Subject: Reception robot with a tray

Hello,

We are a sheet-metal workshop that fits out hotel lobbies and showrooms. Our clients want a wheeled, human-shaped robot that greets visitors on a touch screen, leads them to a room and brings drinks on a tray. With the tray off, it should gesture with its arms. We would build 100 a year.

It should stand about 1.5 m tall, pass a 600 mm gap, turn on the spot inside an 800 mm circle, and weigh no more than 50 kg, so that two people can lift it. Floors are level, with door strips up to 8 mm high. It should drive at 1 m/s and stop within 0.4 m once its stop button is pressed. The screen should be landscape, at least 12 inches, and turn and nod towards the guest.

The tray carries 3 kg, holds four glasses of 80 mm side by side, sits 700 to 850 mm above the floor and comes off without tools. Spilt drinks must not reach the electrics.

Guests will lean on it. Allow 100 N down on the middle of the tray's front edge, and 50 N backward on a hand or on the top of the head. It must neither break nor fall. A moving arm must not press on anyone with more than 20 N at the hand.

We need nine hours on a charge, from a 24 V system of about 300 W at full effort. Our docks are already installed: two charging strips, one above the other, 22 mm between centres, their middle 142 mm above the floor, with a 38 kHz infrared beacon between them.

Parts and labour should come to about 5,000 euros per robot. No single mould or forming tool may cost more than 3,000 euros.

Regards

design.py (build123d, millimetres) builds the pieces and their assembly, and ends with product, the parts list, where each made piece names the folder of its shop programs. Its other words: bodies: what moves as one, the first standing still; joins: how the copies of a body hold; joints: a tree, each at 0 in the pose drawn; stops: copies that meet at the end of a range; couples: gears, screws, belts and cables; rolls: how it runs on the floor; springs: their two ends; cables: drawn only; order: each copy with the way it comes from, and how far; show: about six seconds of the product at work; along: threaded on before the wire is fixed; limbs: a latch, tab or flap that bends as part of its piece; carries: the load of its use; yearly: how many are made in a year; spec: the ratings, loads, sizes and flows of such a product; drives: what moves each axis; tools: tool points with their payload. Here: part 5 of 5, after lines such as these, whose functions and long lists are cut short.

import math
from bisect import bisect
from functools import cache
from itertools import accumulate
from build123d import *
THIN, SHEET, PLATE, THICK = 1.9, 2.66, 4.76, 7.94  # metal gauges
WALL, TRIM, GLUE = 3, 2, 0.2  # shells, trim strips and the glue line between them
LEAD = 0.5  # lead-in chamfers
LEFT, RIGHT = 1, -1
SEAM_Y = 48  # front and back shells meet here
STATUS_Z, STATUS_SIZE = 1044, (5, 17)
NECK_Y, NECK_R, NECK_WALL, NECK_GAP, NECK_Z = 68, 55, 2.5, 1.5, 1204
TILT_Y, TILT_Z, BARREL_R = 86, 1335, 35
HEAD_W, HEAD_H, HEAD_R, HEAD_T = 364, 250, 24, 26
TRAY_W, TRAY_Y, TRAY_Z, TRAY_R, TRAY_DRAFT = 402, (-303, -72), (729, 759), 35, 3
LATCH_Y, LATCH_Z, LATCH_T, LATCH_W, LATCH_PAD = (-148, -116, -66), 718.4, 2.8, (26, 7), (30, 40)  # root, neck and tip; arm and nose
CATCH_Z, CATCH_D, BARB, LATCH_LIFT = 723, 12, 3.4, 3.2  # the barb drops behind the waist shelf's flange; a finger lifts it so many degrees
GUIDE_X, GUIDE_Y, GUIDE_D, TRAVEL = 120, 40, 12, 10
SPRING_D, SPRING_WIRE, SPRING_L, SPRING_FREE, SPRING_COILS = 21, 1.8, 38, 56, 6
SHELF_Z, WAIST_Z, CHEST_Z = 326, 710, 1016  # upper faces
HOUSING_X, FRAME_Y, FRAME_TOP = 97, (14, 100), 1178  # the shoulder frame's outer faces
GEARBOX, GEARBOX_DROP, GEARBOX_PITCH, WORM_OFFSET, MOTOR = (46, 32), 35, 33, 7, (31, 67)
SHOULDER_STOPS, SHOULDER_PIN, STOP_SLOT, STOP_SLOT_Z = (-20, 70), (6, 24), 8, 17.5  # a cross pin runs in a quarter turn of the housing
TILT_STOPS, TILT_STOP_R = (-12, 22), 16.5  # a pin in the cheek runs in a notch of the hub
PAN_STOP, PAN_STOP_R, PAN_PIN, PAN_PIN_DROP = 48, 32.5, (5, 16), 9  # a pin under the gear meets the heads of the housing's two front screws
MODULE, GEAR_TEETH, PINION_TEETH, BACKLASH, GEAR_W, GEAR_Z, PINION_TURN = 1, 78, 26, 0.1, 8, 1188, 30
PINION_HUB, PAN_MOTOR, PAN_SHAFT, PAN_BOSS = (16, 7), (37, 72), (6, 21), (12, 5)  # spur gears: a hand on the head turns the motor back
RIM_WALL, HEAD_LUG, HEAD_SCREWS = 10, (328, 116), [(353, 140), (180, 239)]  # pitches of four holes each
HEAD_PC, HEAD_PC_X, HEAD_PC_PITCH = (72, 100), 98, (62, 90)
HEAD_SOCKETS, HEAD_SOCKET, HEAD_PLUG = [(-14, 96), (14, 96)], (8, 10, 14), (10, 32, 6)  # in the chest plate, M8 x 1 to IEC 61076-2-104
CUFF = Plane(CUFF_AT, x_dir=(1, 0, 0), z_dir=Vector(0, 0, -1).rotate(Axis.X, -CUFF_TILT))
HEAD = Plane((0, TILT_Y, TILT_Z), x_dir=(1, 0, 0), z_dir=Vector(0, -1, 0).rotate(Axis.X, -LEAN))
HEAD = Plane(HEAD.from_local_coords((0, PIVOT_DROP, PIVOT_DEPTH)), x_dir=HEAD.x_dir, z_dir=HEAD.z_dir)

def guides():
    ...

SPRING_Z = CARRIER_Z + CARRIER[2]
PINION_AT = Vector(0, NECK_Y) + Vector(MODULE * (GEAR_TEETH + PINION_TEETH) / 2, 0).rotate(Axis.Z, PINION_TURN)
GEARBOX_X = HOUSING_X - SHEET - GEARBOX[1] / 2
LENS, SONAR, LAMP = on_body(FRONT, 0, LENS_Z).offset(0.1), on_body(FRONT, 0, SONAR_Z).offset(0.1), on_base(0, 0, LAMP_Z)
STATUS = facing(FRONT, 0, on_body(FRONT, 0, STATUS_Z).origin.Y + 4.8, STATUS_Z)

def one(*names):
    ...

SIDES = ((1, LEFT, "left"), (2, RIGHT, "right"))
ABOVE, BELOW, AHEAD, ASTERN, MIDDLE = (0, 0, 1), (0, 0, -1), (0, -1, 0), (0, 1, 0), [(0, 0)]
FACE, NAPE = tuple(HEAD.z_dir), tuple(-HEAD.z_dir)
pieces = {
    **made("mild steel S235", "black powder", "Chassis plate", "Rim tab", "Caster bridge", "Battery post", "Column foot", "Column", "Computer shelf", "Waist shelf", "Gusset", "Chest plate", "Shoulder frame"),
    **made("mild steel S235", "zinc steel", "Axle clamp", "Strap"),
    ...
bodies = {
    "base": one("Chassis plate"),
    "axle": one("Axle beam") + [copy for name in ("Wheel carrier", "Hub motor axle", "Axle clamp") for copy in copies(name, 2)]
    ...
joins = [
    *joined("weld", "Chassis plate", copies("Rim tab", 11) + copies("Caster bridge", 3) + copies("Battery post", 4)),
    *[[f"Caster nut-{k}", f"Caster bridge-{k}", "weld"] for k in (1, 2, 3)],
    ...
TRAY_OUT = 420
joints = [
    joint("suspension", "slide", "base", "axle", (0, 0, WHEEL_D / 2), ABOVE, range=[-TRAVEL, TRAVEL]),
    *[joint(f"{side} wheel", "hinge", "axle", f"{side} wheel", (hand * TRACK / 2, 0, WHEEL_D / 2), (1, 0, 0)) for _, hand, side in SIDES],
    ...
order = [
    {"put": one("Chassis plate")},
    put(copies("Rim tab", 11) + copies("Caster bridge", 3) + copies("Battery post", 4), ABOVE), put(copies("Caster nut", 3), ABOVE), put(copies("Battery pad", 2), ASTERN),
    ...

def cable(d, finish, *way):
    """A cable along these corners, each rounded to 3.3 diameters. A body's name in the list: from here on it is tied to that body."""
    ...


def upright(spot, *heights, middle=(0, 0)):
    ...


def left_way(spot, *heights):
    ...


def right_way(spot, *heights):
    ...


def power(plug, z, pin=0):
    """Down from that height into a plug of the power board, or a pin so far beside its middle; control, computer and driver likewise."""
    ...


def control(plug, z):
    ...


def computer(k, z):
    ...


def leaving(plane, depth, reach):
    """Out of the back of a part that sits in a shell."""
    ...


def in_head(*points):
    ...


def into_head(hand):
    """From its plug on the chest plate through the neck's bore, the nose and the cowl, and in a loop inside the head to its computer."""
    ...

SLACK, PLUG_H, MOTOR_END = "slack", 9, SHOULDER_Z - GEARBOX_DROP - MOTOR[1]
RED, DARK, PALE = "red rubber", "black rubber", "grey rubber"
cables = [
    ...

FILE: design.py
    cable(3, PALE, *leaving(LENS, 16, 15), *right_way((8, -8), 1035, 470), *computer(-1, 430)),
    cable(3, DARK, *leaving(STATUS, 14, 15), *left_way((-8, -8), STATUS_Z, 480), (34, 92, 440), *control("status", 425)),
    *[cable(4, DARK, *control(f"shoulder {side}", 420)[::-1], *way((hand * 10, 5), 500, CHEST_Z), (hand * (GEARBOX_X - 6), SEAM_Y + hand * WORM_OFFSET + 10, MOTOR_END))
      for (_, hand, side), way in zip(SIDES, (left_way, right_way))],
    cable(4, DARK, *control("pan", 440)[::-1], *left_way((-4, 8), 520, 1030), *upright(tuple(PINION_AT), 1075, FRAME_TOP - SHEET - PAN_MOTOR[1])),
    cable(4, DARK, *control("tilt", 440)[::-1], *right_way((6, 9), 520, 1030), (0, NECK_Y + 5, 1105), "neck", (0, NECK_Y + 5, 1208), *upright((0, TILT_Y), 1225, TILT_Z - GEARBOX_DROP - MOTOR[1])),
    cable(4, RED, *power("head", 268)[::-1], *right_way((-8, -7), 268, 890), (-45, 92, 945), *upright(HEAD_SOCKETS[0], 970, CHEST_Z - HEAD_SOCKET[2])),

    cable(4, PALE, *computer(-2, 420)[::-1], *right_way((0, -1), 460, 880), (-38, 96, 930), *upright(HEAD_SOCKETS[1], 960, CHEST_Z - HEAD_SOCKET[2])),
    cable(4, RED, *into_head(RIGHT)),
    cable(4, PALE, *into_head(LEFT)),
    cable(1.5, DARK, "head", *in_head((15, 82, -24), (HEAD_PC_X, 82, -24), (HEAD_PC_X, HEAD_PC[1] / 2, -24))),
    cable(3, DARK, "head", *in_head(*[(HEAD_PC_X + 20, y, z) for y, z in ((RIM_WALL + 4 - HEAD_H / 2, -17), (-100, -17), (-80, -25), (-HEAD_PC[1] / 2, -25))])),
]

product = {
    "name": "Reception robot with tray",
    "yearly": 100,
    "pieces": pieces,
    "bodies": bodies,
    "joins": joins,
    "joints": joints,
    "limbs": [{"name": "tray latch", "of": "Tray latch-1", "box": [[-LATCH_W[0], LATCH_Y[0] + LEAD, LATCH_Z - 2 * BARB], [LATCH_W[0], LATCH_Y[2] + 1, LATCH_Z + LATCH_T + 1]],
               "at": [0, LATCH_Y[0], LATCH_Z + LATCH_T / 2], "axis": [1, 0, 0], "range": [0, LATCH_LIFT]}],
    "stops": [*[{"joint": "suspension", "at": end, "between": one("Wheel carrier", stop)} for end, stop in ((-TRAVEL, "Buffer"), (TRAVEL, "Stop sleeve"))],
              *[{"joint": f"{side} shoulder", "at": end, "between": [f"Shoulder stop pin-{k}", f"Shoulder housing-{k}"]} for k, _, side in SIDES for end in SHOULDER_STOPS],
              *[{"joint": "head tilt", "at": end, "between": one("Tilt hub", "Tilt stop pin")} for end in TILT_STOPS],
              *[{"joint": "head pan", "at": hand * PAN_STOP, "between": ["Pan stop pin-1", f"Neck housing screw-{2 * k}"]} for k, hand, _ in SIDES],
              {"joint": "tray", "at": 0, "between": ["Tray console-1", "Tray socket-1"]}],
    "couples": [{"follows": "pan pinion", "drive": "head pan", "ratio": -GEAR_TEETH / PINION_TEETH, "between": one("Pinion", "Neck gear")}],
    "springs": [{"copy": f"Suspension spring-{k}", "from": ["axle", [x, y, SPRING_Z]], "to": ["base", [x, y, SPRING_Z + SPRING_L]]}
                for k, (x, y) in enumerate(guides(), 1)],
    "rolls": {"along": list(AHEAD), "wheels": [[f"{side} wheel", f"Hub motor wheel-{k}"] for k, _, side in SIDES] + [[f"caster wheel {k}", f"Caster wheel-{k}"] for k in (1, 2, 3)]},
    "drives": [*[{"joint": f"{side} wheel", "by": [f"Hub motor axle-{k}", f"Hub motor wheel-{k}"], "rated": 3, "peak": 8, "speed": 820} for k, _, side in SIDES],
               *[{"joint": name, "by": [f"Worm gearmotor-{k}", shaft], "rated": 3, "peak": 4, "speed": 30}  # the peak is where the clutch slips
                 for k, name, shaft in ((1, "left shoulder", "Worm wheel shaft-1"), (2, "right shoulder", "Worm wheel shaft-2"), (3, "head tilt", "Tilt wheel shaft-1"))],
               {"joint": "head pan", "by": one("Pan motor", "Pan motor shaft"), "rated": 1.5, "peak": 3, "speed": 45}],
    "tools": [{"on": "Tray-1", "at": [0, sum(TRAY_Y) / 2, TRAY_Z[0] + WALL], "payload_kg": 3}],
    "carries": [{"on": one("Tray"), "newtons": 30}],
    "cables": cables,
    "order": order,
    "show": [{"move": {"roll": 500}, "seconds": 1.3}, {"move": {"head pan": 40, "head tilt": 15}, "seconds": 0.9},
             {"move": {"tray latch": LATCH_LIFT, "head pan": 10, "head tilt": -5}, "seconds": 0.7}, {"move": {"tray": TRAY_OUT, "head tilt": -10}, "seconds": 0.6},
             {"move": {"left shoulder": 45, "right shoulder": 45, "head pan": -30, "head tilt": 10}, "seconds": 1.5},
             {"move": {"left shoulder": 0, "right shoulder": 0, "head pan": 0, "head tilt": 0}, "seconds": 1.5},
             {"move": {"tray": 0}, "seconds": 0.6}, {"move": {"tray latch": 0}, "seconds": 0.2}],
    "spec": {"grams": 41000,
             "size": [None, None, 1500], "volts": 24, "watts": 300, "run_hours": 9,
             "loads": [  # a visitor leans on the tray, or pushes hand or head until the robot rolls or begins to tip
                 {"on": "Tray-1", "newtons": 100, "way": list(BELOW), "at": [0, TRAY_Y[0], TRAY_Z[1]]},
                 {"on": "Hand left-1", "newtons": 50, "way": list(ASTERN), "at": list(CUFF.from_local_coords((0, 0, 60)))},
                 {"on": "Head rim-1", "newtons": 50, "way": list(NAPE), "at": list(HEAD.from_local_coords((0, HEAD_H / 2, 0)))}]},
}
